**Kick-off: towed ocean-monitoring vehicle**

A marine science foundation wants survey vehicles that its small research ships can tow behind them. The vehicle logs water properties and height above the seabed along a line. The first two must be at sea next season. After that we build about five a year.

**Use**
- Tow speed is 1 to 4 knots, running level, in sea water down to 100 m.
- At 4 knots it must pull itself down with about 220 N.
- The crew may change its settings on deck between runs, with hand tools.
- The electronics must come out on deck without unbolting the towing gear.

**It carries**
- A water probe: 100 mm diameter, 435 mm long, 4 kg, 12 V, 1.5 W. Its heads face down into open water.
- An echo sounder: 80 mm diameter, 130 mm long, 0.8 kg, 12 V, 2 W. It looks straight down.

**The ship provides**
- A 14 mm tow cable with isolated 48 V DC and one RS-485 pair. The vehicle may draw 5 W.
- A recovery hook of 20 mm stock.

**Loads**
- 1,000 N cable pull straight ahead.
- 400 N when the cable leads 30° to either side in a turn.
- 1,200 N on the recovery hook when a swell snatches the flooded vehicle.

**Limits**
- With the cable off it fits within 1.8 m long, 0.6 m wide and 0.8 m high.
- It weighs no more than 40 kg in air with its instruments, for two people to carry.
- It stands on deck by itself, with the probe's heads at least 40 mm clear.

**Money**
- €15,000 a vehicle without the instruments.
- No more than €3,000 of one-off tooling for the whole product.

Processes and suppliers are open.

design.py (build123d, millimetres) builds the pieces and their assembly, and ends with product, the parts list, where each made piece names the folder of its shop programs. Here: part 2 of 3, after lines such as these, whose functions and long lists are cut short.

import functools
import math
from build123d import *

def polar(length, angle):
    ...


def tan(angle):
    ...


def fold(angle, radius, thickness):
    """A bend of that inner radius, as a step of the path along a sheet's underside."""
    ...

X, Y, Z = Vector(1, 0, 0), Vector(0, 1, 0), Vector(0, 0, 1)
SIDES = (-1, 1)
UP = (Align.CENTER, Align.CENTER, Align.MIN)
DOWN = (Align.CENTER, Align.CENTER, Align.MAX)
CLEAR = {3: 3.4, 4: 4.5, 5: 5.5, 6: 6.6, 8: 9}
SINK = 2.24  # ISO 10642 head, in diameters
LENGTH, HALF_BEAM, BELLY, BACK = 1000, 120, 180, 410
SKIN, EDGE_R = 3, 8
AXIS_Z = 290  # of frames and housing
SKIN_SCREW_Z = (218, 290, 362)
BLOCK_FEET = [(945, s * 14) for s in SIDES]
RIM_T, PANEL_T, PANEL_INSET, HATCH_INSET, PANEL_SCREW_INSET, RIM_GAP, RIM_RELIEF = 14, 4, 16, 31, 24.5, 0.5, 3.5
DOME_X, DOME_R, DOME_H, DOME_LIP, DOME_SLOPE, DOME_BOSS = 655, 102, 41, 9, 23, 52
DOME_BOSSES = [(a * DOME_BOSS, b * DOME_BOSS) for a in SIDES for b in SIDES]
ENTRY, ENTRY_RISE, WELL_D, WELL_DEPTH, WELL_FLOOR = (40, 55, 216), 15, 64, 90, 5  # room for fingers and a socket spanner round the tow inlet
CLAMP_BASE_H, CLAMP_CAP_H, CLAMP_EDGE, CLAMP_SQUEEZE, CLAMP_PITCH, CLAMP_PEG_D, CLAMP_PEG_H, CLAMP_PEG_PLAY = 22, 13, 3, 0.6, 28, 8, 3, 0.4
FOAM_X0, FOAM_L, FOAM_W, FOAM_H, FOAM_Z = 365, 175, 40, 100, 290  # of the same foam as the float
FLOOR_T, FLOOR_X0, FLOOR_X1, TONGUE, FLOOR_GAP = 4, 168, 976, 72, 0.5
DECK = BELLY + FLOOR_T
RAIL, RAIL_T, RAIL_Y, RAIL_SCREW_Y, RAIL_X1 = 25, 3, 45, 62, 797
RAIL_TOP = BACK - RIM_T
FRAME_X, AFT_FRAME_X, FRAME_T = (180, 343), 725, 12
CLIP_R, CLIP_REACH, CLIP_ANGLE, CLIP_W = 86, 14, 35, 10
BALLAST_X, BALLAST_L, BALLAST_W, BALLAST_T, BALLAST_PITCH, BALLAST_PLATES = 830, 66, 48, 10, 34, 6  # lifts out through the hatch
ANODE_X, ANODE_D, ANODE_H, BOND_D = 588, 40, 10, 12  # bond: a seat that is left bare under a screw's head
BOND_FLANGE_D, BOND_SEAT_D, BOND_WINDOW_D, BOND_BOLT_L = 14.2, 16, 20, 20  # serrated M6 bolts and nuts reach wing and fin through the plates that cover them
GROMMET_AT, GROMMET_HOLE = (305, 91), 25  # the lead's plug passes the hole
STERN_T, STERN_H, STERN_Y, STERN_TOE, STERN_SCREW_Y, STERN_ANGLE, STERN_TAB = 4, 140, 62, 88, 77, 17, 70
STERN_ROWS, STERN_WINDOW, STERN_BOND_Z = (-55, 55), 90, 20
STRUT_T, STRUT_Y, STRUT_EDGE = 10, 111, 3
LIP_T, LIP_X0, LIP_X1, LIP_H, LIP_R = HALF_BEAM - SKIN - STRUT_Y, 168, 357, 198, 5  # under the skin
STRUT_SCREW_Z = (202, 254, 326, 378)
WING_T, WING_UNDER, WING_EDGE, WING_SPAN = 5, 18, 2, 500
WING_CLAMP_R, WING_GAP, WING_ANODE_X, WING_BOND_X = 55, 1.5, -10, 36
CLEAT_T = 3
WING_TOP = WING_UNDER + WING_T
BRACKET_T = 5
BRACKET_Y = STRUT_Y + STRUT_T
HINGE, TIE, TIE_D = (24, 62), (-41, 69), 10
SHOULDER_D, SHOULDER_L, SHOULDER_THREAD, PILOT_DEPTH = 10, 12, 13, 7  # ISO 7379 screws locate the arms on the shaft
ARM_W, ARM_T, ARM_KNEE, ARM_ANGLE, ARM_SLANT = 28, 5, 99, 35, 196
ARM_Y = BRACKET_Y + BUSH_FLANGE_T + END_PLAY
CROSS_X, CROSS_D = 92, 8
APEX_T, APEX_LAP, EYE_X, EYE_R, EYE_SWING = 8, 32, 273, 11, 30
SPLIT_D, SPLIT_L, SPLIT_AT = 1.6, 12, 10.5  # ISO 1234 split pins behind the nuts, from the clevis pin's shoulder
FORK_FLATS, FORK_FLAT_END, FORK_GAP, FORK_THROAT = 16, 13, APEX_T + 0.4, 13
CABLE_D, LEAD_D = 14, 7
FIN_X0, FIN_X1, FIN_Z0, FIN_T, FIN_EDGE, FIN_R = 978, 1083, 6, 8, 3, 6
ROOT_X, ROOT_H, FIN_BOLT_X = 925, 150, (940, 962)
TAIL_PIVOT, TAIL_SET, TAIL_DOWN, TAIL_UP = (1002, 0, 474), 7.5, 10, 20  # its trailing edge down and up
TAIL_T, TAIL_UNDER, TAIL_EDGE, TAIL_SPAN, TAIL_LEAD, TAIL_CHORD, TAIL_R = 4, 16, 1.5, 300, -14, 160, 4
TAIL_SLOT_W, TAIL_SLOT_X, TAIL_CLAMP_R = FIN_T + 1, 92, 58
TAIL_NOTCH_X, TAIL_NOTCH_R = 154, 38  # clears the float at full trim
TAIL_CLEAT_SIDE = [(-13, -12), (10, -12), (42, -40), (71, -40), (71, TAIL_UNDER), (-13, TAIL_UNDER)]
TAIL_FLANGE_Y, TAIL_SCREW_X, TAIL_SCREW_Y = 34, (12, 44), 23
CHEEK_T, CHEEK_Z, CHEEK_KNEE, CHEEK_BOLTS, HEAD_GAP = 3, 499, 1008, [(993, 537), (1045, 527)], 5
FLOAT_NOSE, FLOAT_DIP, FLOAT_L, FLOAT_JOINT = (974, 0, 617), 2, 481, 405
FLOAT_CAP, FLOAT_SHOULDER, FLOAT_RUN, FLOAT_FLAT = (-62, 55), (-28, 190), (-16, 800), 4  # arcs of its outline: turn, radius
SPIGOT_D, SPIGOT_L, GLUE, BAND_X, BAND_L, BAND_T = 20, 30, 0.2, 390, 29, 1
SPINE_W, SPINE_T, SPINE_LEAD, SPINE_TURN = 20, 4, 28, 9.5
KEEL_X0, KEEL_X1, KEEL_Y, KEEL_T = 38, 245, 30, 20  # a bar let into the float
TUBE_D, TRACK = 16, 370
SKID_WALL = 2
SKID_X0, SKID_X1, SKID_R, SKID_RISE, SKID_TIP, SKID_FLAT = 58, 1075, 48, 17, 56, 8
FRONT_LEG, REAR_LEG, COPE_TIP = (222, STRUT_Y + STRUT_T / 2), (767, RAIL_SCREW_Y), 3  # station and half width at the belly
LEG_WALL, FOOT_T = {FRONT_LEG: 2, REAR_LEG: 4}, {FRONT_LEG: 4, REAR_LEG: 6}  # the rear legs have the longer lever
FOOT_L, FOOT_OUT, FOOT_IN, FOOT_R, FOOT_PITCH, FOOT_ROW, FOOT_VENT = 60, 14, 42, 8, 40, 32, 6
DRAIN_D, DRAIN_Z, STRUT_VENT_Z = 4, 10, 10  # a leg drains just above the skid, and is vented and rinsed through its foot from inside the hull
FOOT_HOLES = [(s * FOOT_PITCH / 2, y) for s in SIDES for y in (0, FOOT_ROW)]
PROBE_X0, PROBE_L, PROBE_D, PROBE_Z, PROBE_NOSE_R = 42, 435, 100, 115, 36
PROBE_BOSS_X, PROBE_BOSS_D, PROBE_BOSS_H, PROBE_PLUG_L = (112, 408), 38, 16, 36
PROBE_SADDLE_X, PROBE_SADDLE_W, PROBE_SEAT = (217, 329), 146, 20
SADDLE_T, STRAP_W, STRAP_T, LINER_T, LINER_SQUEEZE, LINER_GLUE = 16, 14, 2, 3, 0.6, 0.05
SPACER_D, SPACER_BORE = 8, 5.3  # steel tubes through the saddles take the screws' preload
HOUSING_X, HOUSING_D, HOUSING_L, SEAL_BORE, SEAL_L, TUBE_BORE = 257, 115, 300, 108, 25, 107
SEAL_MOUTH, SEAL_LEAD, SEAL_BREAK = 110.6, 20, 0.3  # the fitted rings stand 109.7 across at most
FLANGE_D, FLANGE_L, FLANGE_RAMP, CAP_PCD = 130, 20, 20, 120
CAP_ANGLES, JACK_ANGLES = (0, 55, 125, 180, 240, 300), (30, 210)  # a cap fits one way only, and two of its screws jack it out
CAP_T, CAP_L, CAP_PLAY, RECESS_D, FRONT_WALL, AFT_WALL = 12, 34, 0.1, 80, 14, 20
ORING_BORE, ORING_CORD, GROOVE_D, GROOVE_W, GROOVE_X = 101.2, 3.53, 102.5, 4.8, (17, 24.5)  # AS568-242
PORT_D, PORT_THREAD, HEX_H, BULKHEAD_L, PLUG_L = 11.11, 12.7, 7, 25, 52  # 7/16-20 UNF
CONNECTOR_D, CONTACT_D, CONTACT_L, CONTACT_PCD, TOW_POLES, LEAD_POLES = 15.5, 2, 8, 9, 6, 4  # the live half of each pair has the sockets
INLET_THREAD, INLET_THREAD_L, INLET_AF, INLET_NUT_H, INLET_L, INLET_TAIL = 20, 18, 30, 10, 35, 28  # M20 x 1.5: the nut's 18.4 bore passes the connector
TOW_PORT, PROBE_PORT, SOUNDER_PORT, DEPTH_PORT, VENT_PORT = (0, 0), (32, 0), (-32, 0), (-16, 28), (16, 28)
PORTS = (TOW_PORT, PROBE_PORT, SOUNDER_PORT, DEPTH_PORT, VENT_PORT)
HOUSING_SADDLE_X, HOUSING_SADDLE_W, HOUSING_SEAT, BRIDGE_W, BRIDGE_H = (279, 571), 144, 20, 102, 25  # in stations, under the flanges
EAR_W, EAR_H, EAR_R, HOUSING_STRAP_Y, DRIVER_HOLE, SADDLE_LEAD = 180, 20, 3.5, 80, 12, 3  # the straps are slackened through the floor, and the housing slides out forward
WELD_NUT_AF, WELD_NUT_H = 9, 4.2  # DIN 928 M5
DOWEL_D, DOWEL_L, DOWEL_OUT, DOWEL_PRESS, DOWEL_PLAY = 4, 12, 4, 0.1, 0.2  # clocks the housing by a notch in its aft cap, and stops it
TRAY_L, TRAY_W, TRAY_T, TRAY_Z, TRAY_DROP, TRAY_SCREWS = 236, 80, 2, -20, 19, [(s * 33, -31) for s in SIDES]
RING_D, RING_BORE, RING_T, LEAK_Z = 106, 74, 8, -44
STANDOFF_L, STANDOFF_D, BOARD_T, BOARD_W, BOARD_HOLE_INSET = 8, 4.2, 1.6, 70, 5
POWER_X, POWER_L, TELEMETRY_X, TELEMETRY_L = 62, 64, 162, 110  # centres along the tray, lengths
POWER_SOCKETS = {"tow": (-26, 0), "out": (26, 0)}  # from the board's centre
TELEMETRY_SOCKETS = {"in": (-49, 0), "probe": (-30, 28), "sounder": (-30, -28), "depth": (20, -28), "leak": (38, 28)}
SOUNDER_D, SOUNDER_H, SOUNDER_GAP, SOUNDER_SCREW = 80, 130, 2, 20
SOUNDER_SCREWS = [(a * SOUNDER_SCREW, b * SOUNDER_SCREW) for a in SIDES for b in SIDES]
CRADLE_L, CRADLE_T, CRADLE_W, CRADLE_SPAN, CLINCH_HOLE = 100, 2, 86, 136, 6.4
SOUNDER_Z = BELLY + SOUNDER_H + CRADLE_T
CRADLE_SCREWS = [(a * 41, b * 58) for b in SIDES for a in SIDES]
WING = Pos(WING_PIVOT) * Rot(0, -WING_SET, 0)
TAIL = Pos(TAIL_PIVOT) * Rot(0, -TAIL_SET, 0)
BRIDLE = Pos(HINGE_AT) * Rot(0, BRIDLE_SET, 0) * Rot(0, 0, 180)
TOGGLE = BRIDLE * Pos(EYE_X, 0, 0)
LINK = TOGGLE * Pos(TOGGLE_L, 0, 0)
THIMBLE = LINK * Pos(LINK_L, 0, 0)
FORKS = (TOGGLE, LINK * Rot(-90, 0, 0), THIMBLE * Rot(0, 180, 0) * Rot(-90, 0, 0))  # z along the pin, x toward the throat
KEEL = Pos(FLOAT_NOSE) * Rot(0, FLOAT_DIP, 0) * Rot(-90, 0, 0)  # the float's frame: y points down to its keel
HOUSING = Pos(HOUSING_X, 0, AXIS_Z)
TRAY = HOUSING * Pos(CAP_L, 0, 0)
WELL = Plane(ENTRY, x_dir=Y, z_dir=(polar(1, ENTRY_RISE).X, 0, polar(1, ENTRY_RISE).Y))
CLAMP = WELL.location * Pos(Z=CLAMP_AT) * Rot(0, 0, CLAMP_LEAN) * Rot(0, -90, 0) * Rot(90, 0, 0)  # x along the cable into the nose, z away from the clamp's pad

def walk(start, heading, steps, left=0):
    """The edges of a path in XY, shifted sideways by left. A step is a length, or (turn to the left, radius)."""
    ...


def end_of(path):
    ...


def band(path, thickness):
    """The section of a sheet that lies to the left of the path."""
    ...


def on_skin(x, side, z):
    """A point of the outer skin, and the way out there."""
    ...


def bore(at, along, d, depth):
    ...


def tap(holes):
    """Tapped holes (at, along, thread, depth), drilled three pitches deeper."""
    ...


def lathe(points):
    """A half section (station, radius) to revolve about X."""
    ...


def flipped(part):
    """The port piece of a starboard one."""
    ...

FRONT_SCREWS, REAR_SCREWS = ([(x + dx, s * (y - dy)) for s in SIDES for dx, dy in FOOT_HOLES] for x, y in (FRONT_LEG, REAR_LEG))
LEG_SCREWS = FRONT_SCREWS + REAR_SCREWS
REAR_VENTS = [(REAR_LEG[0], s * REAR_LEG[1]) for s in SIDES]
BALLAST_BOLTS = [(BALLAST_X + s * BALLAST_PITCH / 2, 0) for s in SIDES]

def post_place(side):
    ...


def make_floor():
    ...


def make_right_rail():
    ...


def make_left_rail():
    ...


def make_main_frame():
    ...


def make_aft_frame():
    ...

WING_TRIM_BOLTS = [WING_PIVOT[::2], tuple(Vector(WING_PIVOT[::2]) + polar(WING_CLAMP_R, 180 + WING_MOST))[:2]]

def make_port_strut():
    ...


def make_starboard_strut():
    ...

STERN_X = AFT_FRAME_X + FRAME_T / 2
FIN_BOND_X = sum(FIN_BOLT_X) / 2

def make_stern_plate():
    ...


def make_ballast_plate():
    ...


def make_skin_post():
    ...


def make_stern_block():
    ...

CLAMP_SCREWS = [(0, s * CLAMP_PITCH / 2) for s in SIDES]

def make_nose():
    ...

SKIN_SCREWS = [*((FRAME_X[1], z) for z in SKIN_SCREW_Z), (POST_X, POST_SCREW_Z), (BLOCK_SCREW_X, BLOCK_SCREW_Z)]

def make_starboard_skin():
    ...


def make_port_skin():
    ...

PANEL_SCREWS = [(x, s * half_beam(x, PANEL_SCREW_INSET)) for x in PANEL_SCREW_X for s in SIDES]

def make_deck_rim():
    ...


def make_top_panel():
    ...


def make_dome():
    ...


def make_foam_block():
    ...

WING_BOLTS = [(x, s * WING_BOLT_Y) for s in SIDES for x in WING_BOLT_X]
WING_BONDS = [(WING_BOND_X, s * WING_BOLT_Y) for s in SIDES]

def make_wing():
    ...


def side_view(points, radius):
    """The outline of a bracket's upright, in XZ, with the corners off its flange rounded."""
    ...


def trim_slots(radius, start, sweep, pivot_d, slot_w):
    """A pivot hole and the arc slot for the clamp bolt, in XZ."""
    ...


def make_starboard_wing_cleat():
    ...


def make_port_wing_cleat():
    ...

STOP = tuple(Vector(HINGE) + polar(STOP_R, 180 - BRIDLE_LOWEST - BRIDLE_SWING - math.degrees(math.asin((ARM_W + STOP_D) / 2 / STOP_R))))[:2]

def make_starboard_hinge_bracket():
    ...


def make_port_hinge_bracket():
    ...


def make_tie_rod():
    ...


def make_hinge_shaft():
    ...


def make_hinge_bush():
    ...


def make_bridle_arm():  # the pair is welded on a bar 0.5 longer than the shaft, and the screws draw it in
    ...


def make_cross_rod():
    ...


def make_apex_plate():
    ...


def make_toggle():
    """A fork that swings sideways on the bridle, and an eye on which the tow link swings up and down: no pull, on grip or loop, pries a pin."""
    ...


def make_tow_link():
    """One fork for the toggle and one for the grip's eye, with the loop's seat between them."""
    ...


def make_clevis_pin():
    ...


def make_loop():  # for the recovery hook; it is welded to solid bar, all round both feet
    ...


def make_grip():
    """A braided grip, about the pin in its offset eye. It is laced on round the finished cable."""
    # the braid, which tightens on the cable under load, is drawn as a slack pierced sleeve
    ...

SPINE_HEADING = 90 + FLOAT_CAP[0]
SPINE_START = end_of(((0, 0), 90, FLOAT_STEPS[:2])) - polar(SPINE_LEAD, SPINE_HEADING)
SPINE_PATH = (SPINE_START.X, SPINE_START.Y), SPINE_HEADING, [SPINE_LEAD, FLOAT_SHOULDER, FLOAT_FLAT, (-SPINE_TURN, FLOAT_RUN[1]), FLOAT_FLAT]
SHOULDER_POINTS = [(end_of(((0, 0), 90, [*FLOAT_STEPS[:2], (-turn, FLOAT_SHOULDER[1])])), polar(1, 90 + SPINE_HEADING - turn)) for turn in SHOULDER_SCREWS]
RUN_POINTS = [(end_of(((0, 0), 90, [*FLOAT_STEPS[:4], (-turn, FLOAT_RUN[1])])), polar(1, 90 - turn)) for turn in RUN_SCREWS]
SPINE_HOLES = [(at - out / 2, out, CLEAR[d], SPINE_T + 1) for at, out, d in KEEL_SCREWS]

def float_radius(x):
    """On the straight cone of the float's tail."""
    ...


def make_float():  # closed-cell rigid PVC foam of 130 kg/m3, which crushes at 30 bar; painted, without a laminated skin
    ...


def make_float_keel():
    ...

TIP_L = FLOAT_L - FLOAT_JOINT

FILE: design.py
TIP_PROFILE = [(-SPIGOT_L, SPIGOT_D / 2 - 1), (1 - SPIGOT_L, (SPIGOT_D - GLUE) / 2), (0, (SPIGOT_D - GLUE) / 2), (0, float_radius(FLOAT_JOINT)), (TIP_L - 1, float_radius(FLOAT_L - 1)), (TIP_L, float_radius(FLOAT_L - 1) - 1)]


def make_float_tip():
    with BuildPart() as tip:
        revolve(lathe([(-SPIGOT_L, 0), *TIP_PROFILE, (TIP_L, 0)]), Axis.X)
    return tip.part


def make_tape_band():
    with BuildPart() as tape:
        ends = (BAND_X, BAND_X + BAND_L)
        revolve(lathe([*((x, float_radius(x)) for x in ends), *((x, float_radius(x) + BAND_T) for x in ends[::-1])]), Axis.X)
    return tape.part


def make_spine():
    with BuildPart() as spine:
        extrude(band(SPINE_PATH, SPINE_T), amount=SPINE_W / 2, dir=Z, both=True)
        for hole in SPINE_HOLES:
            bore(*hole)
    return spine.part


def under_spine(gap):
    """All that lies above a line drawn gap below the spine's underside: x in stations, y the height."""
    start = (KEEL * Pos(SPINE_START - polar(SPINE_LEAD, SPINE_HEADING) + polar(SPINE_T + gap, SPINE_HEADING + 90))).position
    shoulder = (-FLOAT_SHOULDER[0], FLOAT_SHOULDER[1] + SPINE_T + gap)
    return band(((start.X, start.Z), -SPINE_HEADING - FLOAT_DIP, [2 * SPINE_LEAD, shoulder, SPINE_LEAD]), FLOAT_JOINT / 4)


def make_tail_cheek():  # the pair is welded to the spine over an offcut of the fin's plate
    with BuildPart() as cheek:
        with BuildSketch():
            heel = CHEEK_Z + (FIN_X1 - CHEEK_KNEE) * tan(TAIL_UP)
            Polygon((FIN_X0, CHEEK_Z), (CHEEK_KNEE, CHEEK_Z), (FIN_X1, heel), (FIN_X1, FLOAT_NOSE[2]), (FIN_X0, FLOAT_NOSE[2]), align=None)
            add(under_spine(0), mode=Mode.SUBTRACT)
            with Locations(*CHEEK_BOLTS):
                Circle(CLEAR[6] / 2, mode=Mode.SUBTRACT)
        extrude(amount=CHEEK_T, dir=Z)
    return cheek.part


TAIL_BOLTS = [(TAIL_PIVOT[0], TAIL_PIVOT[2]), tuple(Vector(TAIL_PIVOT[0], TAIL_PIVOT[2]) + polar(TAIL_CLAMP_R, -TAIL_DOWN))[:2]]
ROOT_BOLTS = [(x, AXIS_Z + z) for x in FIN_BOLT_X for z in STERN_ROWS]
FIN_BONDS = [(FIN_BOND_X, AXIS_Z + s * STERN_BOND_Z) for s in SIDES]


def fin_outline():
    with BuildSketch() as sketch:
        with Locations((FIN_X0, FIN_Z0)):
            Rectangle(FIN_X1 - FIN_X0, FLOAT_NOSE[2] - FIN_Z0, align=Align.MIN)
        add(under_spine(HEAD_GAP), mode=Mode.SUBTRACT)
        with Locations((ROOT_X, AXIS_Z)):
            Rectangle(FIN_X0 - ROOT_X, ROOT_H, align=(Align.MIN, Align.CENTER))
        fillet([v for v in sketch.vertices() if v.X < FIN_X0 + 1 or v.X > FIN_X1 - 1], FIN_R)
    return sketch.sketch


def make_fin():
    with BuildPart() as fin:
        extrude(fin_outline(), amount=FIN_T, dir=Z)
        fillet(fin.edges().filter_by(Axis.Z, reverse=True), FIN_EDGE)
        with Locations(*ROOT_BOLTS, *FIN_BONDS, *CHEEK_BOLTS, *TAIL_BOLTS):
            Hole(CLEAR[6] / 2)
    return fin.part


TAIL_SCREWS = [(x, s * TAIL_SCREW_Y) for s in SIDES for x in TAIL_SCREW_X]


def tailplane_outline():
    with BuildSketch() as sketch:
        with Locations((TAIL_LEAD, 0)):
            Rectangle(TAIL_CHORD, TAIL_SPAN, align=(Align.MIN, Align.CENTER))
        SlotCenterPoint((0, 0), (TAIL_SLOT_X, 0), TAIL_SLOT_W, mode=Mode.SUBTRACT)
        with Locations((TAIL_NOTCH_X, 0)):
            Circle(TAIL_NOTCH_R, mode=Mode.SUBTRACT)
        fillet([v for v in sketch.vertices() if v.X < 0 or abs(v.Y) > TAIL_SLOT_W], TAIL_R)
    return sketch.sketch


def make_tailplane():
    with BuildPart() as plane:
        extrude(tailplane_outline(), amount=TAIL_T, dir=Z)
        fillet(plane.edges().filter_by(Axis.Z, reverse=True), TAIL_EDGE)
        with Locations(*TAIL_SCREWS):
            Hole(CLEAR[4] / 2)
    return plane.part


TAIL_CLEAT_PATH = (FIN_T / 2 + CLEAT_T, TAIL_UNDER - 2 * CLEAT_T - 55), 90, [55, fold(-90, CLEAT_T, CLEAT_T), TAIL_FLANGE_Y - FIN_T / 2 - 2 * CLEAT_T]


def make_starboard_tail_cleat():
    with BuildPart() as cleat:
        extrude(Plane.YZ * band(TAIL_CLEAT_PATH, CLEAT_T), amount=TAIL_CHORD, dir=X, both=True)
        extrude(side_view(TAIL_CLEAT_SIDE, 5), amount=TAIL_SPAN, dir=Y, mode=Mode.INTERSECT)
        extrude(trim_slots(TAIL_CLAMP_R, 360 - TAIL_DOWN - TAIL_UP, TAIL_DOWN + TAIL_UP, 6.2, 6.4), amount=TAIL_SPAN, dir=Y, mode=Mode.SUBTRACT)
        for x in TAIL_SCREW_X:
            bore((x, TAIL_SCREW_Y, TAIL_UNDER), -Z, CLEAR[4], CLEAT_T)
    return cleat.part


def make_port_tail_cleat():
    return flipped(make_starboard_tail_cleat())


# Undercarriage
SKID_PATH = (SKID_X1, 0), 180, [SKID_X1 - SKID_X0, (-SKID_RISE, SKID_R), SKID_TIP]


def make_skid():
    """Its turned-up tip is pressed shut; it floods and drains at the stern."""
    start, heading, (*steps, _) = SKID_PATH
    taper, width = 1.2 * TUBE_D, math.pi * (TUBE_D - SKID_WALL) / 2 + SKID_WALL
    tip = Plane(end_of(SKID_PATH), x_dir=Z, z_dir=polar(1, heading - SKID_RISE))
    with BuildPart() as skid:
        with BuildSketch(Plane.YZ.offset(SKID_X1)):
            Circle(TUBE_D / 2)
            Circle(TUBE_D / 2 - SKID_WALL, mode=Mode.SUBTRACT)
        sweep(path=Wire(walk(start, heading, [*steps, SKID_TIP - SKID_FLAT - taper])))
        with BuildSketch(tip):
            SlotOverall(width, 2 * SKID_WALL)
        extrude(amount=-SKID_FLAT)
        for inset, mode in ((0, Mode.ADD), (SKID_WALL, Mode.SUBTRACT)):
            with BuildSketch(tip.offset(-SKID_FLAT - taper)):
                SlotOverall(TUBE_D - 2 * inset + 0.1, TUBE_D - 2 * inset - 0.1)
            with BuildSketch(tip.offset(-SKID_FLAT)):
                SlotOverall(width - 2 * inset, max(2 * (SKID_WALL - inset), 0.1))
            loft(mode=mode)
    return skid.part


def leg_lie(leg):
    """A leg's length from the skid's centre to its foot, and its splay."""
    run, rise = TRACK / 2 - leg[1], BELLY - FOOT_T[leg] - TUBE_D / 2
    return math.hypot(run, rise), math.degrees(math.atan2(run, rise))


LEG_DRAIN = (0, -TUBE_D / 2, DRAIN_Z), Y, DRAIN_D, TUBE_D


def leg_tube(leg):
    length, splay = leg_lie(leg)
    with BuildPart() as tube:
        with BuildSketch(Plane.XY.offset(COPE_TIP)):
            Circle(TUBE_D / 2)
            Circle(TUBE_D / 2 - LEG_WALL[leg], mode=Mode.SUBTRACT)
        extrude(amount=length + TUBE_D)
        split(bisect_by=Plane((0, 0, length), z_dir=(0, tan(splay), 1)), keep=Keep.BOTTOM)
        bore((-TUBE_D, 0, 0), X, TUBE_D, 2 * TUBE_D)
        bore(*LEG_DRAIN)
    return tube.part


def make_front_leg():
    return leg_tube(FRONT_LEG)


def make_rear_leg():
    return leg_tube(REAR_LEG)


def make_foot():
    with BuildPart() as foot:
        with BuildSketch():
            with Locations((0, (FOOT_IN - FOOT_OUT) / 2)):
                RectangleRounded(FOOT_L, FOOT_IN + FOOT_OUT, FOOT_R)
            Circle(FOOT_VENT / 2, mode=Mode.SUBTRACT)
            with Locations(*FOOT_HOLES):
                Circle(CLEAR[6] / 2, mode=Mode.SUBTRACT)
        extrude(amount=FOOT_T[FRONT_LEG])
    return foot.part


def make_cross_foot():  # ties the rear legs together, so that a landing doesn't spread them
    x, y = REAR_LEG
    with BuildPart() as foot:
        with BuildSketch():
            with Locations((x, 0)):
                RectangleRounded(FOOT_L, 2 * (y + FOOT_OUT), FOOT_R)
            with Locations(*REAR_VENTS):
                Circle(FOOT_VENT / 2, mode=Mode.SUBTRACT)
            with Locations(*REAR_SCREWS):
                Circle(CLEAR[6] / 2, mode=Mode.SUBTRACT)
        extrude(amount=FOOT_T[REAR_LEG])
    return foot.part


# Saddles and straps are drawn about the axis of what they hold, with y toward the saddle.
def seat_radius(d):
    return d / 2 + LINER_T - LINER_SQUEEZE


PROBE_BASE, HOUSING_BASE = BELLY - PROBE_Z, AXIS_Z - DECK - RAIL_T
PROBE_STRAP, HOUSING_STRAP = (PROBE_D, PROBE_SADDLE_W, PROBE_SEAT), (FLANGE_D, EAR_W, HOUSING_SEAT)
PROBE_SADDLE_HOLES = [((s * RAIL_SCREW_Y, PROBE_SEAT, SADDLE_T / 2), Y, SPACER_D, PROBE_BASE - PROBE_SEAT) for s in SIDES]
HOUSING_SADDLE_TAPS = [((s * RAIL_SCREW_Y, HOUSING_BASE, SADDLE_T / 2), -Y, 5, 15) for s in SIDES]
EAR_HOLES = [((s * HOUSING_STRAP_Y, HOUSING_SEAT, SADDLE_T / 2), Y, CLEAR[5], EAR_H) for s in SIDES]
DOWEL_SEAT = (0, FLANGE_D / 2 - 1, SADDLE_T / 2), Y, DOWEL_D - DOWEL_PRESS, DOWEL_L - DOWEL_OUT + 1


def probe_saddle_outline():
    with BuildSketch() as sketch:
        with Locations((0, PROBE_SEAT)):
            Rectangle(PROBE_SADDLE_W, PROBE_BASE - PROBE_SEAT, align=(Align.CENTER, Align.MIN))
        Circle(seat_radius(PROBE_D), mode=Mode.SUBTRACT)
    return sketch.sketch


def make_probe_saddle():
    with BuildPart() as saddle:
        extrude(probe_saddle_outline(), amount=SADDLE_T)
        for hole in PROBE_SADDLE_HOLES:
            bore(*hole)
    return saddle.part


def housing_saddle_outline():
    with BuildSketch() as sketch:
        with Locations((0, HOUSING_SEAT)):
            Rectangle(HOUSING_SADDLE_W, HOUSING_BASE - HOUSING_SEAT, align=(Align.CENTER, Align.MIN))
            Rectangle(EAR_W, EAR_H, align=(Align.CENTER, Align.MIN))
        fillet([v for v in sketch.vertices() if abs(v.X) < EAR_W / 2 - 1 and v.Y < HOUSING_BASE - 1], EAR_R)
        Circle(FLANGE_D / 2, mode=Mode.SUBTRACT)
        with Locations((0, HOUSING_BASE)):
            RectangleRounded(BRIDGE_W, 2 * BRIDGE_H, 5, mode=Mode.SUBTRACT)
    return sketch.sketch


def make_housing_saddle():
    with BuildPart() as saddle:
        extrude(housing_saddle_outline(), amount=SADDLE_T)
        with Locations((0, 0, SADDLE_T)):
            Cone(FLANGE_D / 2, FLANGE_D / 2 + SADDLE_LEAD, SADDLE_LEAD, align=DOWN, mode=Mode.SUBTRACT)
        tap(HOUSING_SADDLE_TAPS)
        for hole in (*EAR_HOLES, DOWEL_SEAT):
            bore(*hole)
    return saddle.part


def strap_path(d, width, seat):
    radius, knee = seat_radius(d), fold(-90, STRAP_T, STRAP_T)
    toe, leg = width / 2 - radius - 2 * STRAP_T, seat - 2 * STRAP_T
    return (-width / 2, seat - STRAP_T), 0, [toe, knee, leg, fold(180, radius, STRAP_T), leg, knee, toe]


PROBE_STRAP_HOLES, HOUSING_STRAP_HOLES = ([((s * y, seat, 0), -Y, CLEAR[5], STRAP_T) for s in SIDES] for y, seat in ((RAIL_SCREW_Y, PROBE_SEAT), (HOUSING_STRAP_Y, HOUSING_SEAT)))


def strap(sizes, holes):
    with BuildPart() as part:
        extrude(band(strap_path(*sizes), STRAP_T), amount=STRAP_W / 2, dir=Z, both=True)
        for hole in holes:
            bore(*hole)
    return part.part


def make_probe_strap():
    return strap(PROBE_STRAP, PROBE_STRAP_HOLES)


def make_housing_strap():
    return strap(HOUSING_STRAP, HOUSING_STRAP_HOLES)


# The probe's liners are wrapped round it, their ends 2 degrees apart; the housing's are stuck into its straps.
PROBE_LINER = tuple(polar(PROBE_D / 2 + LINER_GLUE + LINER_T, 91))[:2], 181, [fold(358, PROBE_D / 2 + LINER_GLUE, LINER_T)]
HOUSING_LINER = (LINER_GLUE - seat_radius(FLANGE_D), 0), -90, [(180, seat_radius(FLANGE_D) - LINER_GLUE)]


def liner(path):  # ribbed, so that it gives under a light strap, and drawn plain
    with BuildPart() as part:
        extrude(band(path, LINER_T), amount=STRAP_W / 2, dir=Z, both=True)
    return part.part


def make_probe_liner():
    return liner(PROBE_LINER)


def make_housing_liner():
    return liner(HOUSING_LINER)


# Pressure housing
CAP_HOLES, JACK_HOLES = ([tuple(polar(CAP_PCD / 2, angle))[:2] for angle in angles] for angles in (CAP_ANGLES, JACK_ANGLES))
TUBE_TAPS = [((x, y, z), way * X, 5, 15) for x, way in ((0, 1), (HOUSING_L, -1)) for y, z in CAP_HOLES]
TUBE_OUTSIDE = [(0, FLANGE_D / 2 - 0.5), (0.5, FLANGE_D / 2), (FLANGE_L, FLANGE_D / 2), (FLANGE_L + FLANGE_RAMP, HOUSING_D / 2)]
TUBE_INSIDE = [
    (0, SEAL_MOUTH / 2 + SEAL_BREAK), (SEAL_BREAK, SEAL_MOUTH / 2), (SEAL_BREAK + (SEAL_MOUTH - SEAL_BORE) / 2 / tan(SEAL_LEAD), SEAL_BORE / 2),
    (SEAL_L, SEAL_BORE / 2), (SEAL_L + 1, TUBE_BORE / 2),
]


def make_pressure_tube():
    both = lambda half: [*half, *((HOUSING_L - x, r) for x, r in half[::-1])]
    with BuildPart() as tube:
        revolve(lathe([*both(TUBE_OUTSIDE), *both(TUBE_INSIDE)[::-1]]), Axis.X)
        tap(TUBE_TAPS)
    return tube.part


CAP_PROFILE = [(0, FLANGE_D / 2 - 0.5), (0.5, FLANGE_D / 2), (CAP_T, FLANGE_D / 2), (CAP_T, (SEAL_BORE - CAP_PLAY) / 2), (CAP_L - 2, (SEAL_BORE - CAP_PLAY) / 2), (CAP_L, SEAL_BORE / 2 - 0.8)]
TRAY_TAPS = [((CAP_L, y, z), -X, 4, 10) for y, z in TRAY_SCREWS]
ANODE_TAP = (0, 0, 0), X, 6, 12
NOTCH_AT = FLANGE_D / 2 - DOWEL_OUT


def end_cap(wall):
    with BuildPart() as cap:
        revolve(lathe([(0, 0), *CAP_PROFILE, (CAP_L, 0)]), Axis.X)
        bore((wall, 0, 0), X, RECESS_D, CAP_L)
        for x in GROOVE_X:
            with BuildSketch(Plane.YZ.offset(x)):
                Circle(SEAL_BORE / 2)
                Circle(GROOVE_D / 2, mode=Mode.SUBTRACT)
            extrude(amount=GROOVE_W, mode=Mode.SUBTRACT)
        for y, z in CAP_HOLES:
            bore((0, y, z), X, CLEAR[5], CAP_T)
        tap([((0, y, z), X, 5, CAP_T) for y, z in JACK_HOLES])
    return cap.part


def make_front_cap():
    with BuildPart() as cap:
        add(end_cap(FRONT_WALL))
        tap([*(((0, y, z), X, PORT_D, FRONT_WALL) for y, z in PORTS), *TRAY_TAPS])
    return cap.part


def make_aft_cap():
    with BuildPart() as cap:
        add(end_cap(AFT_WALL))
        tap([ANODE_TAP])
        with BuildSketch(Plane.YZ):
            SlotCenterPoint((0, -FLANGE_D / 2), (0, -NOTCH_AT), DOWEL_D + DOWEL_PLAY)
        extrude(amount=CAP_T, mode=Mode.SUBTRACT)
    return cap.part


def board_holes(length):
    return [(a * (length / 2 - BOARD_HOLE_INSET), b * (BOARD_W / 2 - BOARD_HOLE_INSET)) for a in SIDES for b in SIDES]


STANDOFFS = [(centre + x, y) for centre, length in ((POWER_X, POWER_L), (TELEMETRY_X, TELEMETRY_L)) for x, y in board_holes(length)]
TRAY_FOLD = fold(-90, TRAY_T, TRAY_T)
TRAY_PATH = (TRAY_T, TRAY_Z - TRAY_DROP), 90, [TRAY_DROP - TRAY_T, TRAY_FOLD, TRAY_L - 4 * TRAY_T, TRAY_FOLD, TRAY_DROP - TRAY_T]


def make_tray():
    with BuildPart() as tray:
        extrude(Plane.XZ * band(TRAY_PATH, TRAY_T), amount=TRAY_W / 2, dir=Y, both=True)
        chamfer(tray.edges().filter_by(Axis.X).group_by(Axis.Z)[0], 6)
        for y, z in TRAY_SCREWS:
            bore((0, y, z), X, CLEAR[4], TRAY_L)
        for x, y in STANDOFFS:
            bore((x, y, TRAY_Z), Z, STANDOFF_D, TRAY_T)
    return tray.part


RING_TAPS = [*(((y, z, 0), Z, 4, RING_T) for y, z in TRAY_SCREWS), ((0, LEAK_Z, 0), Z, 3, RING_T)]


def make_tray_ring():
    with BuildPart() as ring:
        with BuildSketch():
            Circle(RING_D / 2)
            Circle(RING_BORE / 2, mode=Mode.SUBTRACT)
        extrude(amount=RING_T)
        tap(RING_TAPS)
    return ring.part


def board(length):
    with BuildPart() as part:
        with BuildSketch():
            Rectangle(length, BOARD_W)
            with Locations(*board_holes(length)):
                Circle(1.6, mode=Mode.SUBTRACT)
        extrude(amount=BOARD_T)
    return part.part


def make_power_board():
    return board(POWER_L)


def make_telemetry_board():
    return board(TELEMETRY_L)


CRADLE_H = RAIL_TOP - SOUNDER_Z
CRADLE_SIDE = [(CRADLE_SPAN - CRADLE_W) / 2 - CRADLE_T, fold(-90, CRADLE_T, CRADLE_T), CRADLE_H - 2 * CRADLE_T, fold(90, CRADLE_T, CRADLE_T)]
CRADLE_PATH = (-CRADLE_SPAN / 2, CRADLE_H), 0, [*CRADLE_SIDE, CRADLE_W - 4 * CRADLE_T, *CRADLE_SIDE[::-1]]


def make_sounder_cradle():
    with BuildPart() as cradle:
        extrude(Plane.YZ * band(CRADLE_PATH, CRADLE_T), amount=CRADLE_L / 2, dir=X, both=True)
        bore((0, 0, 0), -Z, 28, CRADLE_T)
        for x, y in SOUNDER_SCREWS:
            bore((x, y, 0), -Z, CLEAR[5], CRADLE_T)
        for x, y in CRADLE_SCREWS:
            bore((x, y, CRADLE_H), Z, CLEAR[5], CRADLE_T)
    return cradle.part


# Bought units
def make_probe():
    r = PROBE_D / 2
    with BuildPart() as probe:
        with BuildSketch():
            Rectangle(PROBE_L, r, align=Align.MIN)
            corners = vertices().group_by(Axis.Y)[-1].sort_by(Axis.X)
            fillet(corners[0], PROBE_NOSE_R)
            chamfer(vertices().group_by(Axis.Y)[-1].sort_by(Axis.X)[-1], 3)
            with Locations((PROBE_BOSS_X[0] - PROBE_BOSS_D, r), (PROBE_BOSS_X[1] - PROBE_BOSS_D, r)):  # joints of its end caps
                Rectangle(1, 2, mode=Mode.SUBTRACT)
        revolve(axis=Axis.X)
        with Locations(*((x, 0, -r - PROBE_BOSS_H) for x in PROBE_BOSS_X)):  # optical and conductivity heads
            Cone(PROBE_BOSS_D / 2 - 4, PROBE_BOSS_D / 2 + 4, 2 * PROBE_BOSS_H, align=UP)
        revolve(lathe([(PROBE_L, 0), (PROBE_L, 8), (PROBE_L + PROBE_PLUG_L / 2, 8), (PROBE_L + PROBE_PLUG_L, 5), (PROBE_L + PROBE_PLUG_L, 0)]), Axis.X)
    return probe.part


def contacts(poles, pins, z=0, out=Z):
    """A connector's pins, or its sockets, in a face that looks that way out."""
    with Locations(Plane((0, 0, z), x_dir=X, z_dir=out)), PolarLocations(CONTACT_PCD / 2, poles):
        if pins:
            Cylinder(CONTACT_D / 2, CONTACT_L, align=UP)
        else:
            Cylinder(CONTACT_D / 2, CONTACT_L + 1, align=DOWN, mode=Mode.SUBTRACT)


def make_sounder():
    with BuildPart() as sounder:
        Cylinder(SOUNDER_D / 2, SOUNDER_H, align=DOWN)
        chamfer(sounder.edges().filter_by(GeomType.CIRCLE), 2)
        Cylinder(CONNECTOR_D / 2, BULKHEAD_L, align=UP)
        contacts(LEAD_POLES, True, BULKHEAD_L)
        tap([((x, y, 0), -Z, 5, 12) for x, y in SOUNDER_SCREWS])
    return sounder.part


def port_fitting(body_d, body_l, way=0):
    """Screws into a 7/16-20 port and seals on its face; way: the hole for its wires."""
    with BuildPart() as fitting:
        with BuildSketch():
            RegularPolygon(9.5, 6, major_radius=False)
        extrude(amount=HEX_H)
        Cylinder(body_d / 2, body_l, align=UP)
        Cylinder(PORT_D / 2, PORT_THREAD, align=DOWN)
        if way:
            bore((0, 0, 0), -Z, way, PORT_THREAD)
    return fitting.part


def connector(poles, pins):
    with BuildPart() as part:
        add(port_fitting(CONNECTOR_D, BULKHEAD_L, 5))
        contacts(poles, pins, BULKHEAD_L)
    return part.part


def make_tow_connector():
    return connector(TOW_POLES, pins=True)


def make_bulkhead_connector():
    return connector(LEAD_POLES, pins=False)


def make_depth_sensor():
    return port_fitting(17, 30, 5)


def make_vent_plug():
    return port_fitting(12, HEX_H + 4)


def plug(poles, pins):
    """An in-line plug with its locking sleeve; z = 0 is the end of the connector that it fits."""
    with BuildPart() as part:
        Cylinder(11, 20, align=UP)
        Cylinder(11, 12, align=DOWN)
        chamfer(part.edges().filter_by(GeomType.CIRCLE), 1)
        bore((0, 0, 0), -Z, CONNECTOR_D, 12)
        with Locations((0, 0, 20)):
            Cone(9.5, 8, PLUG_L - 20, align=UP)
        contacts(poles, pins, out=-Z)
    return part.part


def make_tow_plug():
    return plug(TOW_POLES, pins=False)


def make_plug():
    return plug(LEAD_POLES, pins=True)


def make_sounder_plug():
    return plug(LEAD_POLES, pins=False)


def make_tow_inlet():
    """It goes through the floor of the nose's well from inside, with a moulded lead; z = 0 is its shoulder."""
    with BuildPart() as inlet:
        with BuildSketch():
            RegularPolygon(INLET_AF / 2, 6, major_radius=False)
        extrude(amount=-HEX_H)
        Cone(5, 8, INLET_TAIL, align=DOWN)
        Cylinder(INLET_THREAD / 2, INLET_THREAD_L, align=UP)
        Cylinder(CONNECTOR_D / 2, INLET_L, align=UP)
        contacts(TOW_POLES, True, INLET_L)
    return inlet.part


def make_inlet_nut():
    with BuildPart() as nut:
        with BuildSketch():
            RegularPolygon(INLET_AF / 2, 6, major_radius=False)
            Circle(INLET_THREAD / 2, mode=Mode.SUBTRACT)
        extrude(amount=INLET_NUT_H)
    return nut.part


def make_grommet():
    with BuildPart() as grommet:
        Cylinder(GROMMET_HOLE / 2, FLOOR_T, align=UP)
        with Locations((0, 0, FLOOR_T)):
            Cylinder(GROMMET_HOLE / 2 + 2.5, 2, align=UP)
        Cone(GROMMET_HOLE / 2 - 0.5, GROMMET_HOLE / 2 + 1, 3, align=DOWN)
        Hole(LEAD_D / 2 + 0.5)
    return grommet.part


def make_cable_clip():
    with BuildPart() as clip:
        with BuildSketch():
            SlotCenterPoint((CLIP_REACH / 2, 0), (0, 0), CLIP_W)
            Circle(CLEAR[4] / 2, mode=Mode.SUBTRACT)
        extrude(amount=2)
        with Locations((CLIP_REACH, 0, 0)):
            Cylinder(LEAD_D / 2 + 2, CLIP_W, align=UP)
            Hole(LEAD_D / 2 + 0.2)
    return clip.part


def make_leak_probe():
    with BuildPart() as probe:
        Box(22, 8, 4, align=UP)
        Hole(CLEAR[3] / 2)
    return probe.part


# Floor, wing and aft cap each carry an anode on a bare patch. Seats that a head or nut bears on are masked from paint and anodising too, so that
# the screws bond frames, rails, struts and stern plates to the floor, the hinge brackets to the cleats, and tube and front cap to the aft cap.
# Two bond bolts join the cleats to the wing, and two the fin to the stern plates. Tailplane and tail cleats are coated all over
def make_anode():
    with BuildPart() as anode:
        Cone(ANODE_D / 2, ANODE_D / 2 - 4, ANODE_H, align=UP)
        Hole(CLEAR[6] / 2)
    return anode.part

def flanged_hexagon(height):
    """The head of a DIN 6921 M6 bolt, or a DIN 6923 nut; the teeth under its flange are not drawn"""
    with BuildPart() as head:
        Cylinder(BOND_FLANGE_D / 2, 1.1, align=UP)
        with BuildSketch():
            RegularPolygon(ACROSS_FLATS[6] / 2, 6, major_radius=False)
        extrude(amount=height)
    return head.part


def make_bond_bolt():
    with BuildPart() as bolt:
        add(flanged_hexagon(6.6))
        Cylinder(3, BOND_BOLT_L, align=DOWN)
    return bolt.part


def make_bond_nut():
    with BuildPart() as nut:
        add(flanged_hexagon(6))
        Hole(3)
    return nut.part


def make_split_pin():
    """As fitted, with its legs opened; z = 0 is where it enters the clevis pin."""
    shank, straight = SPLIT_D - 0.2, 6.5
    with BuildPart() as pin:
        with Locations((0, 0, 1.6)):
            Torus(1.05, shank / 4, rotation=(90, 0, 0))
        with Locations((0, 0, 0.8)):
            Cylinder(shank / 2, straight + 0.8, align=DOWN)
        with Locations(*(Plane((0, 0, 0.6 - straight), z_dir=(s, 0, -1)) for s in SIDES)):
            Cylinder(shank / 4, SPLIT_L - straight, align=UP)
    return pin.part


def make_clinch_nut():
    with BuildPart() as nut:
        Cylinder(4.35, 2, align=UP)
        Cylinder(CLINCH_HOLE / 2, 0.9, align=DOWN)
        Hole(2.5)
    return nut.part


def make_weld_nut():
    with BuildPart() as nut:
        Box(WELD_NUT_AF, WELD_NUT_AF, WELD_NUT_H, align=UP)
        Hole(2.5)
    return nut.part


def make_shoulder_screw():
    with BuildPart() as part:
        Cylinder(8, 7, align=UP)
        Cylinder((SHOULDER_D - 0.04) / 2, SHOULDER_L, align=DOWN)
        Cylinder(4, SHOULDER_L + SHOULDER_THREAD, align=DOWN)
        with BuildSketch(Plane.XY.offset(7)):
            RegularPolygon(2.5, 6, major_radius=False)
        extrude(amount=-4, mode=Mode.SUBTRACT)
    return part.part


def make_dowel():
    with BuildPart() as dowel:
        Cylinder(DOWEL_D / 2, DOWEL_L, align=UP)
    return dowel.part


def make_o_ring():
    with BuildPart() as ring:
        Torus((ORING_BORE + ORING_CORD) / 2, ORING_CORD / 2)
    return ring.part


# Standard fasteners
ACROSS_FLATS = {4: 7, 5: 8, 6: 10, 8: 13}


@functools.cache
def screw(standard, d, length):
    with BuildPart() as part:
        Cylinder(d / 2, length, align=DOWN)
        if standard == "ISO4017":
            with BuildSketch():
                RegularPolygon(ACROSS_FLATS[d] / 2, 6, major_radius=False)
            extrude(amount={6: 4, 8: 5.3}[d])
        else:
            if standard == "ISO10642":
                height = 0
                Cone(d / 2, SINK * d / 2, (SINK - 1) * d / 2, align=DOWN)
            elif standard == "ISO7380":
                height, rim = 0.55 * d, {4: 3.8, 5: 4.75, 6: 5.25, 8: 7}[d]
                with BuildSketch(Plane.XZ):
                    with BuildLine():
                        Polyline((0.4 * d, height), (0, height), (0, 0), (rim, 0), (rim, 0.08 * d))
                        RadiusArc((rim, 0.08 * d), (0.4 * d, height), -rim)
                    make_face()
                revolve(axis=Axis.Z)
            else:
                height = d
                Cylinder({3: 2.75, 4: 3.5, 5: 4.25, 6: 5}[d], height, align=UP)
            with BuildSketch(Plane.XY.offset(height)):
                RegularPolygon(0.3 * d, 6, major_radius=False)
            extrude(amount=-0.4 * d, mode=Mode.SUBTRACT)
    return part.part


@functools.cache
def lock_nut(d):
    body, height = {4: (3.2, 5), 5: (4.7, 6.2), 6: (5.2, 7), 8: (6.8, 9.2)}[d]
    with BuildPart() as nut:
        with BuildSketch():
            RegularPolygon(ACROSS_FLATS[d] / 2, 6, major_radius=False)
        extrude(amount=body)
        Cylinder(0.46 * ACROSS_FLATS[d], height, align=UP)
        Hole(d / 2)
    return nut.part


@functools.cache
def sleeve(inside, outside, length, align=UP):
    with BuildPart() as part:
        Cylinder(outside / 2, length, align=align)
        Hole(inside / 2)
    return part.part


def seat(at, out, frame=Location()):
    """The place of a fastener that bears at a point, with its head or top that way out."""
    return frame * Plane(at, z_dir=out).location


def across(x, y=0, z=0, flip=1):
    """The place of a piece that is drawn in XY and stands across the hull."""
    return Plane((x, y, z), x_dir=flip * Y, z_dir=X).location


def turned(side):
    return Rot(0, 0, 90 + 90 * side)


def rolled(side):
    return Rot(90 - 90 * side, 0, 0)


# Where the fasteners and fittings sit
WASHER_T, THICK_WASHER_T, LOCK_WASHER_T = 1.6, 4, 2
UPRIGHT = Rot(90, 0, 0)
CHASSIS_X = (*FRAME_X, AFT_FRAME_X)
AFT_CAP = HOUSING * Pos(HOUSING_L + 2 * CAP_T, 0, 0) * Rot(0, 0, 180)
SOUNDER = Pos(DOME_X, 0, SOUNDER_Z)
INLET = WELL.location * Pos(Z=WELL_DEPTH + WELL_FLOOR) * Rot(180, 0, 0)
PROBE_CLAMPS = [(x, s * RAIL_SCREW_Y) for s in SIDES for x in PROBE_SADDLE_X]
HOUSING_CLAMPS = [(x, s * HOUSING_STRAP_Y) for x in HOUSING_SADDLE_X for s in SIDES]
BOARD_Z = TRAY_Z + STANDOFF_L
BALLAST_TOP = DECK + BALLAST_PLATES * BALLAST_T
CLIPS = [(FRAME_X[0], 1), (FRAME_X[0], -1), (FRAME_X[1], -1)]


def clip_place(x, side):
    out = polar(1, 90 - side * (90 - CLIP_ANGLE))
    return Plane((x + FRAME_T / 2, CLIP_R * out.X, AXIS_Z + CLIP_R * out.Y), x_dir=(0, -out.X, -out.Y), z_dir=X).location


def socket_at(name):
    centre, (x, y) = (POWER_X, POWER_SOCKETS[name]) if name in POWER_SOCKETS else (TELEMETRY_X, TELEMETRY_SOCKETS[name])
    return centre + x, y


def port_place(port, out=0):
    return seat((-out, *port), -X, HOUSING)


PLACES = {
    "Floor screw": [seat((x, s * RAIL_SCREW_Y, BELLY), -Z) for x in (*CHASSIS_X, *HOUSING_SADDLE_X) for s in SIDES],
    "Block screw": [seat((x, y, BELLY), -Z) for x, y in (*BLOCK_FEET, *(tuple(post_place(s).position)[:2] for s in SIDES))],
    "Rail screw": [seat((x, s * RAIL_SCREW_Y, RAIL_TOP), Z) for x in CHASSIS_X for s in SIDES],
    "Strut screw": [seat((x, s * (STRUT_Y + LIP_T), z), s * Y) for s in SIDES for x in FRAME_X for z in STRUT_SCREW_Z],
    "Foot screw": [seat((x, y, BELLY - FOOT_T[FRONT_LEG]), -Z) for x, y in FRONT_SCREWS],
    "Cross foot screw": [seat((x, y, BELLY - FOOT_T[REAR_LEG]), -Z) for x, y in REAR_SCREWS],
    "Foot nut": [seat((x, y, DECK + RAIL_T * (abs(y) == RAIL_SCREW_Y)), Z) for x, y in LEG_SCREWS if abs(y) < STRUT_Y],
    "Probe nut": [seat((x, y, DECK + RAIL_T), Z) for x, y in PROBE_CLAMPS],
    "Probe spacer": [seat((x, y, BELLY), -Z) for x, y in PROBE_CLAMPS],
    "Probe washer": [seat((x, y, PROBE_Z + PROBE_SEAT - STRAP_T), -Z) for x, y in PROBE_CLAMPS],
    "Probe strap screw": [seat((x, y, PROBE_Z + PROBE_SEAT - STRAP_T - LOCK_WASHER_T), -Z) for x, y in PROBE_CLAMPS],
    "Housing strap screw": [seat((x, y, AXIS_Z - HOUSING_SEAT - EAR_H), -Z) for x, y in HOUSING_CLAMPS],
    "Strap nut": [Pos(x, y, AXIS_Z - HOUSING_SEAT + STRAP_T) for x, y in HOUSING_CLAMPS],
    "Ballast bolt": [seat((x, y, BELLY), -Z) for x, y in BALLAST_BOLTS],
    "Ballast washer": [seat((x, y, BALLAST_TOP), Z) for x, y in BALLAST_BOLTS],
    "Ballast nut": [seat((x, y, BALLAST_TOP + WASHER_T), Z) for x, y in BALLAST_BOLTS],
    "Anode": [seat((ANODE_X, 0, BELLY), -Z), seat((0, 0, 0), -X, AFT_CAP), seat((WING_ANODE_X, 0, WING_UNDER), -Z, WING)],
    "Anode bolt": [seat((ANODE_X, 0, BELLY - ANODE_H), -Z), seat((WING_ANODE_X, 0, WING_UNDER - ANODE_H), -Z, WING)],
    "Anode nut": [seat((ANODE_X, 0, DECK), Z), seat((WING_ANODE_X, 0, WING_TOP), Z, WING)],
    "Anode screw": [seat((-ANODE_H, 0, 0), -X, AFT_CAP)],
    "Stern screw": [seat((STERN_X + STERN_T, s * STERN_SCREW_Y, AXIS_Z + z), X) for s in SIDES for z in STERN_ROWS],
    "Fin bolt": [seat((x, -FIN_T / 2 - STERN_T, z), -Y) for x, z in ROOT_BOLTS],
    "Fin nut": [seat((x, FIN_T / 2 + STERN_T, z), Y) for x, z in ROOT_BOLTS],
    "Cradle screw": [seat((DOME_X + x, y, RAIL_TOP + CRADLE_T), Z) for x, y in CRADLE_SCREWS],
    "Cradle nut": [seat((DOME_X + x, y, RAIL_TOP - RAIL_T), -Z) for x, y in CRADLE_SCREWS],
    "Sounder screw": [seat((x, y, 0), Z, SOUNDER) for x, y in SOUNDER_SCREWS],
    "Nose screw": [seat(*on_skin(FRAME_X[0], s, z)) for s in SIDES for z in SKIN_SCREW_Z],
    "Skin screw": [seat(*on_skin(x, s, z)) for s in SIDES for x, z in SKIN_SCREWS[:3]],
    "Short skin screw": [seat(*on_skin(x, s, z)) for s in SIDES for x, z in SKIN_SCREWS[3:]],
    "Panel screw": [seat((x, y, BACK), Z) for x, y in PANEL_SCREWS],
    "Dome insert": [seat((DOME_X + x, y, BACK), -Z) for x, y in DOME_BOSSES],
    "Dome screw": [seat((DOME_X + x, y, BACK - PANEL_T), -Z) for x, y in DOME_BOSSES],
    "Wing bolt": [seat((x, y, WING_TOP + BRACKET_T), Z, WING) for x, y in WING_BOLTS],
    "Wing nut": [seat((x, y, WING_UNDER - CLEAT_T), -Z, WING) for x, y in WING_BOLTS],
    "Wing trim bolt": [seat((x, s * (STRUT_Y + STRUT_T), z), s * Y) for s in SIDES for x, z in WING_TRIM_BOLTS],
    "Trim washer": [seat((x, s * (STRUT_Y - CLEAT_T), z), -s * Y) for s in SIDES for x, z in WING_TRIM_BOLTS],
    "Wing trim nut": [seat((x, s * (STRUT_Y - CLEAT_T - THICK_WASHER_T), z), -s * Y) for s in SIDES for x, z in WING_TRIM_BOLTS],
    "Stop pin": [seat((STOP[0], s * (BRACKET_Y - BRACKET_T), STOP[1]), s * Y, WING) for s in SIDES],
    "Tie screw": [seat((TIE[0], s * BRACKET_Y, TIE[1]), s * Y, WING) for s in SIDES],
    "Bridle washer": [seat((0, s * (ARM_Y + ARM_T), 0), s * Y, BRIDLE) for s in SIDES],
    "Bridle bolt": [seat((0, s * (ARM_Y + ARM_T + LOCK_WASHER_T), 0), s * Y, BRIDLE) for s in SIDES],
    "Pin washer": [seat((0, 0, -FORK_FLATS / 2), -Z, fork) for fork in FORKS],
    "Pin nut": [seat((0, 0, -FORK_FLATS / 2 - WASHER_T), -Z, fork) for fork in FORKS],
    "Split pin": [fork * Plane((0, 3, -FORK_FLATS / 2 - SPLIT_AT), x_dir=X, z_dir=Y).location for fork in FORKS],
    "Bond bolt": [*(seat((x, y, WING_TOP), Z, WING) for x, y in WING_BONDS), *(seat((x, s * (FIN_T / 2 + STERN_T), z), s * Y) for s, (x, z) in zip(SIDES, FIN_BONDS))],
    "Bond nut": [*(seat((x, y, WING_UNDER - CLEAT_T), -Z, WING) for x, y in WING_BONDS), *(seat((x, -s * FIN_T / 2, z), -s * Y) for s, (x, z) in zip(SIDES, FIN_BONDS))],
    "Clamp insert": [seat((x, y, -CLAMP_BASE_H), Z, CLAMP) for x, y in CLAMP_SCREWS],
    "Clamp screw": [seat((x, y, CLAMP_CAP_H), Z, CLAMP) for x, y in CLAMP_SCREWS],
    "Tail washer": [seat((x, s * (FIN_T / 2 + CLEAT_T), z), s * Y) for s in SIDES for x, z in TAIL_BOLTS],
    "Tail trim bolt": [seat((x, -FIN_T / 2 - CLEAT_T - WASHER_T, z), -Y) for x, z in TAIL_BOLTS],
    "Tail trim nut": [seat((x, FIN_T / 2 + CLEAT_T + WASHER_T, z), Y) for x, z in TAIL_BOLTS],
    "Tailplane screw": [seat((x, y, TAIL_UNDER + TAIL_T), Z, TAIL) for x, y in TAIL_SCREWS],
    "Tailplane nut": [seat((x, y, TAIL_UNDER - CLEAT_T), -Z, TAIL) for x, y in TAIL_SCREWS],
    "Cheek bolt": [seat((x, -FIN_T / 2 - CHEEK_T, z), -Y) for x, z in CHEEK_BOLTS],
    "Cheek nut": [seat((x, FIN_T / 2 + CHEEK_T, z), Y) for x, z in CHEEK_BOLTS],
    "Keel screw": [seat(at + out * SPINE_T, out, KEEL) for at, out in SHOULDER_POINTS],
    "Float screw": [seat(at + out * SPINE_T, out, KEEL) for at, out in RUN_POINTS],
    "Cap screw": [seat((0, y, z), -X, cap) for cap in (HOUSING, AFT_CAP) for y, z in CAP_HOLES],
    "O-ring": [seat((x + GROOVE_W / 2, 0, 0), X, cap) for cap in (HOUSING, AFT_CAP) for x in GROOVE_X],
    "Bulkhead connector": [port_place(p) for p in (PROBE_PORT, SOUNDER_PORT)],
    "Plug": [port_place(p, BULKHEAD_L) for p in (PROBE_PORT, SOUNDER_PORT)],
    "Tow plug": [port_place(TOW_PORT, BULKHEAD_L), INLET * Pos(Z=INLET_L)],
    "Tray screw": [seat((TRAY_T, y, z), X, TRAY) for y, z in TRAY_SCREWS],
    "Ring screw": [seat((TRAY_L - TRAY_T, y, z), -X, TRAY) for y, z in TRAY_SCREWS],
    "Leak probe screw": [seat((TRAY_L - 4, 0, LEAK_Z), -X, TRAY)],
    "Standoff": [seat((x, y, TRAY_Z), Z, TRAY) for x, y in STANDOFFS],
    "Board screw": [seat((x, y, BOARD_Z + BOARD_T), Z, TRAY) for x, y in STANDOFFS],
    "Cable clip": [clip_place(*c) for c in CLIPS],
    "Clip screw": [clip_place(*c) * Pos(Z=2) for c in CLIPS],
}
SCREWS = {
    "Floor screw": ("ISO7380", 5, 20), "Block screw": ("ISO7380", 5, 16), "Rail screw": ("ISO7380", 5, 16), "Strut screw": ("ISO10642", 6, 20),
    "Foot screw": ("ISO4762", 6, 20), "Cross foot screw": ("ISO4762", 6, 25), "Probe strap screw": ("ISO4762", 5, 60), "Housing strap screw": ("ISO4762", 5, 30),
    "Ballast bolt": ("ISO4017", 8, 80), "Anode bolt": ("ISO4762", 6, 25), "Anode screw": ("ISO4762", 6, 20), "Stern screw": ("ISO4762", 6, 16),
    "Fin bolt": ("ISO4017", 6, 25), "Cradle screw": ("ISO7380", 5, 10), "Sounder screw": ("ISO4762", 5, 12), "Nose screw": ("ISO7380", 5, 20),
    "Skin screw": ("ISO7380", 5, 20), "Short skin screw": ("ISO7380", 5, 16), "Panel screw": ("ISO10642", 4, 12), "Dome screw": ("ISO7380", 4, 12),
    "Wing bolt": ("ISO4017", 6, 25), "Wing trim bolt": ("ISO10642", 8, 30), "Tie screw": ("ISO7380", 6, 16),
    "Tail trim bolt": ("ISO4017", 6, 25), "Tailplane screw": ("ISO4762", 4, 16), "Cheek bolt": ("ISO4017", 6, 25), "Float screw": ("ISO7380", 5, 16),
    "Cap screw": ("ISO4762", 5, 25), "Tray screw": ("ISO4762", 4, 10), "Ring screw": ("ISO4762", 4, 10), "Leak probe screw": ("ISO4762", 3, 10),
    "Board screw": ("ISO4762", 3, 6), "Clip screw": ("ISO7380", 4, 12), "Keel screw": ("ISO4762", 4, 16), "Clamp screw": ("ISO4762", 5, 45),
}
NUTS = {"Foot nut": 6, "Ballast nut": 8, "Anode nut": 6, "Fin nut": 6, "Wing nut": 6, "Wing trim nut": 8, "Pin nut": 6, "Tail trim nut": 6, "Tailplane nut": 4, "Cheek nut": 6}
WASHERS = {"Ballast washer": 8, "Pin washer": 6, "Tail washer": 6}


def fitted(name, piece=None):
    """All copies of a fastener or fitting."""
    if name in SCREWS:
        piece = screw(*SCREWS[name])
    elif name in NUTS:
        piece = lock_nut(NUTS[name])
    elif name in WASHERS:
        piece = sleeve(WASHERS[name] + 0.4, 2 * WASHERS[name], WASHER_T)
    return [place * piece for place in PLACES[name]]


if __name__ == "__main__":
    right_rail, left_rail, main_frame, stern_plate, post, foam = make_right_rail(), make_left_rail(), make_main_frame(), make_stern_plate(), make_skin_post(), make_foam_block()
    skid, front_leg, rear_leg, foot, ballast = make_skid(), make_front_leg(), make_rear_leg(), make_foot(), make_ballast_plate()
    probe_saddle, probe_strap, probe_liner = make_probe_saddle(), make_probe_strap(), make_probe_liner()
    housing_saddle, housing_strap, housing_liner = make_housing_saddle(), make_housing_strap(), make_housing_liner()
    bush, arm, clevis_pin, cheek = make_hinge_bush(), make_bridle_arm(), make_clevis_pin(), make_tail_cheek()
    assembly = Compound(children=[
        Pos(Z=BELLY) * make_floor(),  # Floor-1
        Pos(0, RAIL_Y, DECK) * right_rail,  # Right rail-1
        Pos(0, -RAIL_Y, RAIL_TOP) * rolled(-1) * right_rail,  # Right rail-2
        Pos(0, -RAIL_Y, DECK) * left_rail,  # Left rail-1
        Pos(0, RAIL_Y, RAIL_TOP) * rolled(-1) * left_rail,  # Left rail-2
        *[across(x - FRAME_T / 2, z=AXIS_Z) * main_frame for x in FRAME_X],  # Main frame
        across(AFT_FRAME_X - FRAME_T / 2, z=AXIS_Z) * make_aft_frame(),  # Aft frame-1
        Pos(Y=-STRUT_Y) * UPRIGHT * make_port_strut(),  # Port strut-1
        Pos(Y=STRUT_Y) * Rot(-90, 0, 0) * make_starboard_strut(),  # Starboard strut-1
        *[Pos(STERN_X, 0, AXIS_Z) * rolled(s) * stern_plate for s in SIDES],  # Stern plate
        *[Pos(BALLAST_X, 0, DECK + k * BALLAST_T) * ballast for k in range(BALLAST_PLATES)],  # Ballast plate
        *[post_place(s) * post for s in SIDES],  # Skin post
        Pos(Z=DECK) * make_stern_block(),  # Stern block-1
        make_nose(),  # Nose-1
        Pos(Z=BELLY) * make_port_skin(),  # Port skin-1
        Pos(Z=BELLY) * make_starboard_skin(),  # Starboard skin-1
        Pos(Z=RAIL_TOP) * make_deck_rim(),  # Deck rim-1
        Pos(Z=BACK - PANEL_T) * make_top_panel(),  # Top panel-1
        Pos(DOME_X, 0, BACK) * make_dome(),  # Dome-1
        *[Pos(FOAM_X0, s * (HALF_BEAM - SKIN - FOAM_W / 2), FOAM_Z) * foam for s in SIDES],  # Foam block
        WING * Pos(Z=WING_UNDER) * make_wing(),  # Wing-1
        WING * make_port_wing_cleat(),  # Port wing cleat-1
        WING * make_starboard_wing_cleat(),  # Starboard wing cleat-1
        WING * make_port_hinge_bracket(),  # Port hinge bracket-1
        WING * make_starboard_hinge_bracket(),  # Starboard hinge bracket-1
        WING * Pos(TIE[0], 0, TIE[1]) * Rot(0, 0, 90) * make_tie_rod(),  # Tie rod-1
        *[WING * Pos(HINGE[0], s * BRACKET_Y, HINGE[1]) * Rot(0, 0, -90 * s) * bush for s in SIDES],  # Hinge bush
        BRIDLE * Rot(0, 0, 90) * make_hinge_shaft(),  # Hinge shaft-1
        *[BRIDLE * rolled(s) * arm for s in SIDES],  # Bridle arm
        BRIDLE * Pos(X=CROSS_X) * make_cross_rod(),  # Cross rod-1
        TOGGLE * Pos(Z=-APEX_T / 2) * make_apex_plate(),  # Apex plate-1
        TOGGLE * make_toggle(),  # Toggle-1
        LINK * make_tow_link(),  # Tow link-1
        *[fork * Pos(Z=FORK_FLATS / 2) * Rot(0, 90, 0) * clevis_pin for fork in FORKS],  # Clevis pin
        LINK * UPRIGHT * make_loop(),  # Loop-1
        THIMBLE * make_grip(),  # Grip-1
        Pos(Y=FIN_T / 2) * UPRIGHT * make_fin(),  # Fin-1
        TAIL * Pos(Z=TAIL_UNDER) * make_tailplane(),  # Tailplane-1
        TAIL * make_port_tail_cleat(),  # Port tail cleat-1
        TAIL * make_starboard_tail_cleat(),  # Starboard tail cleat-1
        *[Pos(Y=y) * UPRIGHT * cheek for y in (-FIN_T / 2, FIN_T / 2 + CHEEK_T)],  # Tail cheek
        KEEL * make_spine(),  # Spine-1
        KEEL * make_float(),  # Float-1
        KEEL * Pos(X=FLOAT_JOINT) * make_float_tip(),  # Float tip-1
        KEEL * Pos(Z=-KEEL_T / 2) * make_float_keel(),  # Float keel-1
        KEEL * make_tape_band(),  # Tape band-1
        *[Pos(0, s * TRACK / 2, TUBE_D / 2) * UPRIGHT * skid for s in SIDES],  # Skid
        *[Pos(FRONT_LEG[0], s * TRACK / 2, TUBE_D / 2) * turned(-s) * Rot(leg_lie(FRONT_LEG)[1], 0, 0) * front_leg for s in SIDES],  # Front leg
